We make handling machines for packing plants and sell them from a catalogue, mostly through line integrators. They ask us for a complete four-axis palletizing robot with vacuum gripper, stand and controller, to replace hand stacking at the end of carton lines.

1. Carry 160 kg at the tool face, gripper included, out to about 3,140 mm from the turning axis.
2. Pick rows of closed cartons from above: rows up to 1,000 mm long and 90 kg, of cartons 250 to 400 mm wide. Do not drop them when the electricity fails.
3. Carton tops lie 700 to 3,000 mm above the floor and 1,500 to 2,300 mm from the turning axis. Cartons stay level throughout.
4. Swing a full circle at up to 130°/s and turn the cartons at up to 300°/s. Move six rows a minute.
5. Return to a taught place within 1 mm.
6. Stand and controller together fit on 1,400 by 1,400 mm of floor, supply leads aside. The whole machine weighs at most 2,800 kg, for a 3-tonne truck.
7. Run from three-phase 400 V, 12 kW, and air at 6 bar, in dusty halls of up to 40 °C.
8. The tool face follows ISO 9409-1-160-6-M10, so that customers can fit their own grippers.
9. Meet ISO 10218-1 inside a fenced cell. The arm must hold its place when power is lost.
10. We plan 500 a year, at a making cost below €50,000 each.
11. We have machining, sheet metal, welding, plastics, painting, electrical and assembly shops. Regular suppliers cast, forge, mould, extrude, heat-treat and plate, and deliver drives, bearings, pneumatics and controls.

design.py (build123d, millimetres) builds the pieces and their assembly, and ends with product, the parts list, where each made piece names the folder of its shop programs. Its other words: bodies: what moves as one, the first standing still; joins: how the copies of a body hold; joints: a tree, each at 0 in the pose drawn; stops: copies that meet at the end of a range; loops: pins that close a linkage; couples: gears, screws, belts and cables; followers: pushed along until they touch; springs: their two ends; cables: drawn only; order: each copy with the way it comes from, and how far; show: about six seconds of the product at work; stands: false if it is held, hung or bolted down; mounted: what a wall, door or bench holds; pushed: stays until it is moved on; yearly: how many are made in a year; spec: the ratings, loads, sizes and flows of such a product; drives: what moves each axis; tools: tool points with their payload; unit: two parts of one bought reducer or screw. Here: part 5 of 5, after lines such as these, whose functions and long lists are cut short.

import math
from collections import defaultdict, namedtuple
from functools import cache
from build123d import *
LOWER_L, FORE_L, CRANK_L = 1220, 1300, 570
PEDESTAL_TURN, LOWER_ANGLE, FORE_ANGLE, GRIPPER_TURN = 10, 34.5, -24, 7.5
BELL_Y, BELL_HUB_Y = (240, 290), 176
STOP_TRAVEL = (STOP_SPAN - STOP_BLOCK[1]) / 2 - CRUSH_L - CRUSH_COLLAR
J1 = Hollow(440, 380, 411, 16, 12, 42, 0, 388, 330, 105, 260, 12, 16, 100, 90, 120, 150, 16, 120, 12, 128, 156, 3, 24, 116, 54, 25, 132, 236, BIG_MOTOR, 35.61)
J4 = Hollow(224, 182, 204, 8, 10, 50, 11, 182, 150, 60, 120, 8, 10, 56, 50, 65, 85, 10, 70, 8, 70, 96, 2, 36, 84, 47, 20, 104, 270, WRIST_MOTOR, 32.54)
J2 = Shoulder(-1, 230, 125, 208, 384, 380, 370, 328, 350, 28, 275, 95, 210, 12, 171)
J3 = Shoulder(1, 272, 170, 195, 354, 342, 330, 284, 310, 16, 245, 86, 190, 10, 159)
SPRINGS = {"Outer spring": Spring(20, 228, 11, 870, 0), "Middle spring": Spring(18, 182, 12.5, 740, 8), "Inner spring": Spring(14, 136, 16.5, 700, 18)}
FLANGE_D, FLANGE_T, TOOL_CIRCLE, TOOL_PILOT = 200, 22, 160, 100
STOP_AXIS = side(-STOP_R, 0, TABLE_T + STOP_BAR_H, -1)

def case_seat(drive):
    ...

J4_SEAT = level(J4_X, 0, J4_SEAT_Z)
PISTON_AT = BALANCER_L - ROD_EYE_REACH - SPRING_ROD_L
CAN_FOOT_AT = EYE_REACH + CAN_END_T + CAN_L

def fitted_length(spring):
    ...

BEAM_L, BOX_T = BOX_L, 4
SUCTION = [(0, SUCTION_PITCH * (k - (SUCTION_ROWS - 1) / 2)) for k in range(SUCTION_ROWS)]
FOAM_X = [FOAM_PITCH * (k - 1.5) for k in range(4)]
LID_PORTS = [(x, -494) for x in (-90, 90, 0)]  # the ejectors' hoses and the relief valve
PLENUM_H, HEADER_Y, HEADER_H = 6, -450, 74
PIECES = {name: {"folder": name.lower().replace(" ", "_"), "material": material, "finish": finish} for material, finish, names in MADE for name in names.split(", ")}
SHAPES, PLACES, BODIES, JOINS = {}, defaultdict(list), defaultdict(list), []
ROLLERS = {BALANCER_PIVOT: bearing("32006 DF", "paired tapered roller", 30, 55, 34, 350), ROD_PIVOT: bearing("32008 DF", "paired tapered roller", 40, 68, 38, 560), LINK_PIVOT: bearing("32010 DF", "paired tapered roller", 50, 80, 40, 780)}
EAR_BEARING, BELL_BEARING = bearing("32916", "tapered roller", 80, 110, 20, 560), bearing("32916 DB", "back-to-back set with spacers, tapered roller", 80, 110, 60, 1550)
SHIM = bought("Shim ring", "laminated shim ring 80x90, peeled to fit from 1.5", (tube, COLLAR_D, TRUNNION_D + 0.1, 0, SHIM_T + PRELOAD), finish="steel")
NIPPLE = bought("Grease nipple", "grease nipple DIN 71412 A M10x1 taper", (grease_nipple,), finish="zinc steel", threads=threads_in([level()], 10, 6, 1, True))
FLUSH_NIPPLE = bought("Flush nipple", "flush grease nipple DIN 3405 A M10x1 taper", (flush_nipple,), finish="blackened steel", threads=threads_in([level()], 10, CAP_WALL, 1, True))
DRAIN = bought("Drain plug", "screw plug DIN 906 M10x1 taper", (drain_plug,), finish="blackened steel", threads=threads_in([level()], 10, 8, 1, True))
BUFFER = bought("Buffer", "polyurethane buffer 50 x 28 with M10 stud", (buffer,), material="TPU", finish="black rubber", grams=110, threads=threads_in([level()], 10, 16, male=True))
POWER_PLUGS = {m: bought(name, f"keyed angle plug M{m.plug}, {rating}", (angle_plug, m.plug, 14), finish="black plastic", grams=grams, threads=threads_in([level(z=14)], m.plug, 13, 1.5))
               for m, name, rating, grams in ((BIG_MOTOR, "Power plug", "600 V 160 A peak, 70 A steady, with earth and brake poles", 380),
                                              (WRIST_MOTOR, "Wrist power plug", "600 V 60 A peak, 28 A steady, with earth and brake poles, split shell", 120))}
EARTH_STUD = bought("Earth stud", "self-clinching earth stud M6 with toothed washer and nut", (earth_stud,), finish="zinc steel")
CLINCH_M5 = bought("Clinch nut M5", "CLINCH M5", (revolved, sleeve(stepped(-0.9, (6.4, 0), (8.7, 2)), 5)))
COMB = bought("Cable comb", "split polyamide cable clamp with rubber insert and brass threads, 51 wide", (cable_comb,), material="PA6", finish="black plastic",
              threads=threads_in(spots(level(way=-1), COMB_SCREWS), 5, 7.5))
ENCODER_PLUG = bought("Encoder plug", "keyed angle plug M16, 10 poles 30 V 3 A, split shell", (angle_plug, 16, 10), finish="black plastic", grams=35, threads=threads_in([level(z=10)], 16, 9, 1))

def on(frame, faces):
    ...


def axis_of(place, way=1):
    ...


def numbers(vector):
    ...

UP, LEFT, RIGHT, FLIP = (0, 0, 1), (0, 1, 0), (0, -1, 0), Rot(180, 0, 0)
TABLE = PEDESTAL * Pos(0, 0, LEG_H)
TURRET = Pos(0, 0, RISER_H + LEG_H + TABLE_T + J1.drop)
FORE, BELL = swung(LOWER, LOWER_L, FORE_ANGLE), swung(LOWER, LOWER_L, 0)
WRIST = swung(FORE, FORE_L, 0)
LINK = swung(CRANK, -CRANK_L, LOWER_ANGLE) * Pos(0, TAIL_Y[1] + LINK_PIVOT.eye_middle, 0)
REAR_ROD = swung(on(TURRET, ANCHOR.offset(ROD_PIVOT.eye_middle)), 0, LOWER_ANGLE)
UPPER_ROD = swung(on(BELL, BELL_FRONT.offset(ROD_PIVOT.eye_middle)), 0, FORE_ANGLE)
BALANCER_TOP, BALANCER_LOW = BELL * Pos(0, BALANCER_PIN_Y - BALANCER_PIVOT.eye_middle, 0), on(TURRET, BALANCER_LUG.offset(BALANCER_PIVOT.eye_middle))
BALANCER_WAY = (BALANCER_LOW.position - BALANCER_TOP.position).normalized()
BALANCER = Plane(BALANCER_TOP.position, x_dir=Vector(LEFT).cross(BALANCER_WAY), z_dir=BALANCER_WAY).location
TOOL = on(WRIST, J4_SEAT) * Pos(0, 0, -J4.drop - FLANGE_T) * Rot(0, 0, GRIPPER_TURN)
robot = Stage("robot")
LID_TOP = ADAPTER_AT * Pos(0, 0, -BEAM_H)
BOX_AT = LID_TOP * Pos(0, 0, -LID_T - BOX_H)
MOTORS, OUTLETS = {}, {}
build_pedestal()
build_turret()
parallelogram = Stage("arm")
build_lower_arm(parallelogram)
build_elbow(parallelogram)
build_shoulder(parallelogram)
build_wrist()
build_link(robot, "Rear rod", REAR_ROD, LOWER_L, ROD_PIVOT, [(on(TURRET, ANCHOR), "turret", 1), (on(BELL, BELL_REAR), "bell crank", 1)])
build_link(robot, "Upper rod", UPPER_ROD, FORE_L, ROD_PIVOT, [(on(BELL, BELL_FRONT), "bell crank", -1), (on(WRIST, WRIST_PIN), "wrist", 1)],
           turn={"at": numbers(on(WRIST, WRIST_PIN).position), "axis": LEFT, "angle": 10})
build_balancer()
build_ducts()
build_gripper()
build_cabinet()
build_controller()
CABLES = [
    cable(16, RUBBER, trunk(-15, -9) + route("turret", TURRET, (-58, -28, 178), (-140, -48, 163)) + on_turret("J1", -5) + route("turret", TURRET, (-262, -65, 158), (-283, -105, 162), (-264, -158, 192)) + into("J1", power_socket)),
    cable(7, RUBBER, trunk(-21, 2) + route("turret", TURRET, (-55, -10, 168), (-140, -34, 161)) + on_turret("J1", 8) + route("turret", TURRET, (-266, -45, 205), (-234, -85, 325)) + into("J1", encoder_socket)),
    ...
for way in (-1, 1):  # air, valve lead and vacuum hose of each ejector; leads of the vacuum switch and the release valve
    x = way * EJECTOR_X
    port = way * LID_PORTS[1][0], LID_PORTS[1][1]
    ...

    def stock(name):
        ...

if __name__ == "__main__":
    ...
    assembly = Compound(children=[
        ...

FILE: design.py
        *stock("Bearing 32006 DF outer"),  # Bearing 32006 DF outer
        *stock("Bearing 32008 DF inner"),  # Bearing 32008 DF inner
        *stock("Bearing 32008 DF outer"),  # Bearing 32008 DF outer
        *stock("Bearing 32010 DF inner"),  # Bearing 32010 DF inner
        *stock("Bearing 32010 DF outer"),  # Bearing 32010 DF outer
        *stock("Bearing 32916 inner"),  # Bearing 32916 inner
        *stock("Bearing 32916 outer"),  # Bearing 32916 outer
        *stock("Bearing 32916 DB inner"),  # Bearing 32916 DB inner
        *stock("Bearing 32916 DB outer"),  # Bearing 32916 DB outer
        *stock("Shim ring"),  # Shim ring
        *stock("Grease nipple"),  # Grease nipple
        *stock("Flush nipple"),  # Flush nipple
        *stock("Drain plug"),  # Drain plug
        *stock("Buffer"),  # Buffer
        *stock("Power plug"),  # Power plug
        *stock("Wrist power plug"),  # Wrist power plug
        *stock("Earth stud"),  # Earth stud
        *stock("Clinch nut M5"),  # Clinch nut M5
        *stock("Cable comb"),  # Cable comb
        *stock("Encoder plug"),  # Encoder plug
        *stock("Cap screw M20x50"),  # Cap screw M20x50
        *stock("Battery box"),  # Battery box
        *stock("Button screw M5x12"),  # Button screw M5x12
        *stock("Cap screw M16x65"),  # Cap screw M16x65
        *stock("Set screw M6x8"),  # Set screw M6x8
        *stock("Button screw M6x12"),  # Button screw M6x12
        *stock("Bearing 6824 inner"),  # Bearing 6824 inner
        *stock("Bearing 6824 outer"),  # Bearing 6824 outer
        *stock("Lip seal 100x120"),  # Lip seal 100x120
        *stock("Wave spring 149"),  # Wave spring 149
        *stock("J1 reducer input"),  # J1 reducer input
        *stock("Cap screw M8x40"),  # Cap screw M8x40
        *stock("J1 reducer carrier"),  # J1 reducer carrier
        *stock("J1 reducer case"),  # J1 reducer case
        *stock("O ring 375x3"),  # O ring 375x3
        *stock("O ring 14x3"),  # O ring 14x3
        *stock("Cap screw M12x60"),  # Cap screw M12x60
        *stock("Cap screw M16x90"),  # Cap screw M16x90
        *stock("Cable grommet"),  # Cable grommet
        *stock("Cable clamp 104x40"),  # Cable clamp 104x40
        *stock("Cap screw M6x65"),  # Cap screw M6x65
        *stock("Cable clamp 26x40"),  # Cable clamp 26x40
        *stock("Cable clamp 26x20"),  # Cable clamp 26x20
        *stock("Cap screw M6x45"),  # Cap screw M6x45
        *stock("Big motor case"),  # Big motor case
        *stock("Big motor stator"),  # Big motor stator
        *stock("Big motor bearing"),  # Big motor bearing
        *stock("Big motor seal"),  # Big motor seal
        *stock("Big motor brake"),  # Big motor brake
        *stock("Big motor encoder"),  # Big motor encoder
        *stock("Big motor rotor"),  # Big motor rotor
        *stock("O ring 120x3"),  # O ring 120x3
        *stock("Cap screw M8x20"),  # Cap screw M8x20
        *stock("Cap screw M12x35"),  # Cap screw M12x35
        *stock("Sealing cap"),  # Sealing cap
        *stock("Bearing NU1916 inner"),  # Bearing NU1916 inner
        *stock("Bearing NU1916 outer"),  # Bearing NU1916 outer
        *stock("Lip seal 95x110"),  # Lip seal 95x110
        *stock("Lip seal 80x100"),  # Lip seal 80x100
        *stock("Cap screw M10x60"),  # Cap screw M10x60
        *stock("Cap screw M10x35"),  # Cap screw M10x35
        *stock("Lip seal 90x110"),  # Lip seal 90x110
        *stock("Cap screw M10x160"),  # Cap screw M10x160
        *stock("Lip seal 58x72"),  # Lip seal 58x72
        *stock("Cap screw M10x25"),  # Cap screw M10x25
        *stock("Lock nut GUK10"),  # Lock nut GUK10
        *stock("O ring 76x2"),  # O ring 76x2
        *stock("Button screw M5x25"),  # Button screw M5x25
        *stock("Cap screw M6x20"),  # Cap screw M6x20
        *stock("Lip seal 85x100"),  # Lip seal 85x100
        *stock("Button screw M5x16"),  # Button screw M5x16
        *stock("J2 reducer case"),  # J2 reducer case
        *stock("J2 reducer carrier"),  # J2 reducer carrier
        *stock("O ring 323x3"),  # O ring 323x3
        *stock("O ring 240x3"),  # O ring 240x3
        *stock("Cap screw M16x140"),  # Cap screw M16x140
        *stock("Cap screw M12x70"),  # Cap screw M12x70
        *stock("J2 reducer input"),  # J2 reducer input
        *stock("Cap screw M8x70"),  # Cap screw M8x70
        *stock("J3 reducer case"),  # J3 reducer case
        *stock("J3 reducer carrier"),  # J3 reducer carrier
        *stock("O ring 279x3"),  # O ring 279x3
        *stock("O ring 220x3"),  # O ring 220x3
        *stock("Cap screw M16x130"),  # Cap screw M16x130
        *stock("J3 reducer input"),  # J3 reducer input
        *stock("Bearing 6813 inner"),  # Bearing 6813 inner
        *stock("Bearing 6813 outer"),  # Bearing 6813 outer
        *stock("Lip seal 56x70"),  # Lip seal 56x70

        *stock("Wave spring 84"),  # Wave spring 84
        *stock("J4 reducer input"),  # J4 reducer input
        *stock("Cap screw M8x35"),  # Cap screw M8x35
        *stock("J4 reducer carrier"),  # J4 reducer carrier
        *stock("J4 reducer case"),  # J4 reducer case
        *stock("O ring 177x3"),  # O ring 177x3
        *stock("Cap screw M10x30"),  # Cap screw M10x30
        *stock("Wrist motor case"),  # Wrist motor case
        *stock("Wrist motor stator"),  # Wrist motor stator
        *stock("Wrist motor bearing"),  # Wrist motor bearing
        *stock("Wrist motor seal"),  # Wrist motor seal
        *stock("Wrist motor brake"),  # Wrist motor brake
        *stock("Wrist motor encoder"),  # Wrist motor encoder
        *stock("Wrist motor rotor"),  # Wrist motor rotor
        *stock("O ring 116x3"),  # O ring 116x3
        *stock("Cap screw M8x25"),  # Cap screw M8x25
        *stock("Cable clamp 54x40"),  # Cable clamp 54x40
        *stock("Lip seal 48x62"),  # Lip seal 48x62
        *stock("Lock nut GUK8"),  # Lock nut GUK8
        *stock("O ring 64x2"),  # O ring 64x2
        *stock("Rod wiper"),  # Rod wiper
        *stock("Guide band"),  # Guide band
        *stock("Stud M20x60"),  # Stud M20x60
        *stock("Set screw M12x40"),  # Set screw M12x40
        *stock("Cap screw M12x50"),  # Cap screw M12x50
        *stock("Lip seal 38x50"),  # Lip seal 38x50
        *stock("Lock nut GUK6"),  # Lock nut GUK6
        *stock("O ring 51x2"),  # O ring 51x2
        *stock("Button screw M5x8"),  # Button screw M5x8
        *stock("Button screw M6x10"),  # Button screw M6x10
        *stock("Cable tie"),  # Cable tie
        *stock("Dowel 10x20"),  # Dowel 10x20
        *stock("Cap screw M10x40"),  # Cap screw M10x40
        *stock("Adapter grommet"),  # Adapter grommet
        *stock("Insert nut M8"),  # Insert nut M8
        *stock("Hose nipple"),  # Hose nipple
        *stock("Relief valve"),  # Relief valve
        *stock("Carton sensor"),  # Carton sensor
        *stock("Vacuum switch"),  # Vacuum switch
        *stock("Release valve"),  # Release valve
        *stock("Load washer M8"),  # Load washer M8
        *stock("Cap screw M8x120"),  # Cap screw M8x120
        *stock("Ejector"),  # Ejector
        *stock("Distributor"),  # Distributor
        *stock("Button screw M6x16"),  # Button screw M6x16
        *stock("Cap screw M8x140"),  # Cap screw M8x140
        *stock("Standoff M3x10"),  # Standoff M3x10
        *stock("Clinch nut M6"),  # Clinch nut M6
        *stock("Chassis seal"),  # Chassis seal
        *stock("Corner seal"),  # Corner seal
        *stock("Harness socket"),  # Harness socket
        *stock("Chassis grommet"),  # Chassis grommet
        *stock("Fan"),  # Fan
        *stock("Regeneration resistor"),  # Regeneration resistor
        *stock("Cap screw M8x16"),  # Cap screw M8x16
        *stock("Cap screw M3x8"),  # Cap screw M3x8
        *stock("Servo amplifier"),  # Servo amplifier
        *stock("Button screw M5x10"),  # Button screw M5x10
        *stock("Processor unit"),  # Processor unit
        *stock("Power supply"),  # Power supply
        *stock("Line contactor"),  # Line contactor
        *stock("Main contactor"),  # Main contactor
        *stock("Precharge resistor"),  # Precharge resistor
        *stock("Precharge contactor"),  # Precharge contactor
        *stock("Secondary breaker"),  # Secondary breaker
        *stock("Branch fuses"),  # Branch fuses
        *stock("Transformer"),  # Transformer
        *stock("Gate socket"),  # Gate socket
        *stock("Pendant socket"),  # Pendant socket
        *stock("Stop button"),  # Stop button
        *stock("Main breaker"),  # Main breaker
        *stock("Harness plug"),  # Harness plug
        *stock("Mains gland"),  # Mains gland
        *stock("Gland nut"),  # Gland nut
        *stock("Mains plug"),  # Mains plug
        *stock("Air plug"),  # Air plug
        *stock("Door gasket"),  # Door gasket
        *stock("Door handle"),  # Door handle
        *stock("Exchanger gasket"),  # Exchanger gasket
        *stock("Heat exchanger"),  # Heat exchanger
    ])


def hinge(name, parent, child, place, axis=RIGHT, **more):
    return {"name": name, "type": "hinge", "on": parent, "moves": child, "at": numbers(place.position), "axis": axis, **more}


def loop(first, second, place):
    return {"between": [first, second], "at": numbers(place.position), "axis": RIGHT}


def powered(axis, rated, peak, speed):
    return {"joint": axis, "by": MOTORS[axis][3:], "rated": rated, "peak": peak, "speed": speed, "brake": True}


product = {
    "name": "Four-axis palletizing robot with vacuum gripper",
    "yearly": 500,
    "pieces": PIECES,
    "bodies": BODIES,
    "joins": JOINS,
    # The controller keeps the arms 21 to 165 degrees apart and the gripper off the pedestal; "after" names one setting at which the whole range runs
    # Buffers meet within 4 degrees past both ends of J2 and J3 and both limits between the arms. J1 has its sliding stop; J4 has the controller's limits only.
    "joints": [
        hinge("J1", "base", "turret", TURRET, UP, range=[PEDESTAL_TURN - 180, PEDESTAL_TURN + 180]),
        hinge("J2", "turret", "lower arm", on(TURRET, case_seat(J2)), range=[-10 - LOWER_ANGLE, 134 - LOWER_ANGLE], after={"J3": -1}),
        hinge("J3", "turret", "crank", on(TURRET, case_seat(J3)), range=[-124 - FORE_ANGLE, 12 - FORE_ANGLE], after={"J2": -7}),
        {"name": "stop block", "type": "slide", "on": "base", "moves": "stop block", "at": numbers(on(TABLE, STOP_AXIS).position), "axis": numbers(axis_of(on(TABLE, STOP_AXIS))),
         "range": [-STOP_TRAVEL, STOP_TRAVEL]},
        hinge("elbow", "lower arm", "forearm", FORE),
        hinge("wrist pivot", "forearm", "wrist", WRIST),
        hinge("J4", "wrist", "tool", on(WRIST, J4_SEAT), UP, range=[-270, 270]),
        hinge("crank pin", "crank", "drive link", LINK),
        hinge("bell pivot", "forearm", "bell crank", BELL * Pos(0, BELL_Y[0], 0)),
        hinge("anchor pin", "turret", "rear rod", REAR_ROD),
        hinge("bell pin", "bell crank", "upper rod", UPPER_ROD),
        hinge("balancer pin", "lower arm", "balancer can", BALANCER),
        {"name": "balancer stroke", "type": "slide", "on": "balancer can", "moves": "balancer rod", "at": numbers((BALANCER * Pos(0, 0, CAN_FOOT_AT)).position), "axis": numbers(BALANCER_WAY)},
        hinge("J1 centre gear", "turret", "J1 centre gear", TURRET, UP),
        hinge("J4 centre gear", "wrist", "J4 centre gear", on(WRIST, J4_SEAT), UP),
        *[hinge(f"{axis} rotor", body, f"{axis} rotor", place, UP if axis in ("J1", "J4") else RIGHT) for axis, (_, place, body, *_) in MOTORS.items()],
    ],
    "followers": [{"joint": "stop block", "between": ["Stop block-1", "Stop pin-1"], "pushed": True}],
    "stops": [{"joint": "stop block", "at": way * STOP_TRAVEL, "between": ["Stop block-1", f"Crush tube-{k}"]} for k, way in enumerate((-1, 1), 1)],
    "loops": [loop("drive link", "forearm", LINK * Pos(LOWER_L, 0, 0)), loop("rear rod", "bell crank", REAR_ROD * Pos(LOWER_L, 0, 0)),
              loop("upper rod", "wrist", UPPER_ROD * Pos(FORE_L, 0, 0)), loop("balancer rod", "turret", BALANCER_LOW)],
    "couples": [
        *[{"follows": f"{axis} {part}", "drive": axis, "ratio": ratio, "between": [f"{axis} reducer input-1", f"{axis} reducer carrier-1"], "unit": True}
          for axis, part, ratio in (("J1", "centre gear", J1.ratio), ("J2", "rotor", J2.ratio), ("J3", "rotor", J3.ratio), ("J4", "centre gear", -J4.ratio))],
        *[{"follows": f"{axis} rotor", "drive": f"{axis} centre gear", "ratio": -g.gear / g.pinion, "between": [f"{axis} pinion-1", f"{axis} centre gear-1"]} for axis, g in (("J1", J1), ("J4", J4))],
    ],
    "springs": [{"copy": f"{name}-1", "from": ["balancer rod", numbers((BALANCER * Pos(0, 0, PISTON_AT + spring.seat)).position)],
                 "to": ["balancer can", numbers((BALANCER * Pos(0, 0, PISTON_AT + spring.seat + fitted_length(spring))).position)]} for name, spring in SPRINGS.items()],
    # J1 and J4: the reducers' ratings. J2 and J3: 30 N m (76 at peak) x 171 or 159 x 0.85, steadily up to 60 degrees a second; top speed is for the moments of a move.
    # At rated load and full reach J2 holds 7,500 N m, of which the balancer takes 4,800; 3,400 are left at the worst, 32 degrees above level. J3 holds 3,100.
    # J1's main bearing allows 20.6 kN m of tilt, starts and stops included. At rated load and full reach it carries 16.3 at rest, 2.8 more for each rad/s2 of lift
    # and 3.1 more in a swing at top speed. The processor's moment limiter plans every move to 20 at most, so 1.3 rad/s2 out there; the pick cycle below reaches 19.
    "drives": [powered("J1", 3130, 7840, 130), powered("J2", 4360, 11000, 130), powered("J3", 4050, 10200, 135), powered("J4", 490, 1220, 300)],
    "tools": [{"on": "Tool flange-1", "at": numbers(TOOL.position), "payload_kg": 160}],
    "cables": CABLES,
    # In the shop the balancer is closed in a press and hung on, held open by its jack screws, with the lower arm upright, and the harness is drawn in before its clamps and ducts go on;
    # J4's plugs pass the trunnion's liner with their split shells off.
    "order": robot.steps,
    "show": [
        {"move": {"J2": -12, "J3": -38}, "seconds": 1},  # down onto a row of cartons
        {"move": {"J2": 50, "J3": 15}, "seconds": 1.6},  # lift it and draw it in
        {"move": {"J1": -100, "J4": 90}, "seconds": 1.4},  # swing to the pallet
        {"move": {"J2": 5, "J3": -62}, "seconds": 1.2},  # set it down
        {"move": {"J2": 25, "J3": -10}, "seconds": 0.8},
        {"move": {"J1": 0, "J2": 0, "J3": 0, "J4": 0}, "seconds": 1.7},
    ],
    "stands": False,  # eight M20 floor anchors; the linkage is open, so it works inside a fence with a gate switch
    "mounted": [f"Riser sole-{k + 1}" for k in range(4)],
    "spec": {"grams": 2480000,
             "volts": 400, "watts": 12000, "mates": [["Tool flange-1", f"PCD {TOOL_CIRCLE}"]],
             "flows": [{"of": "air", "bar": 0.6, "in": numbers((BOX_AT * Pos(FOAM_X[1], SUCTION[2][1], BOX_T + PLENUM_H / 2)).position),
                        "out": numbers((LID_TOP * Pos(*LID_PORTS[0], 10)).position), "bore": PLENUM_H - 1}]},  # from the gripper's plenum to an ejector's hose
}
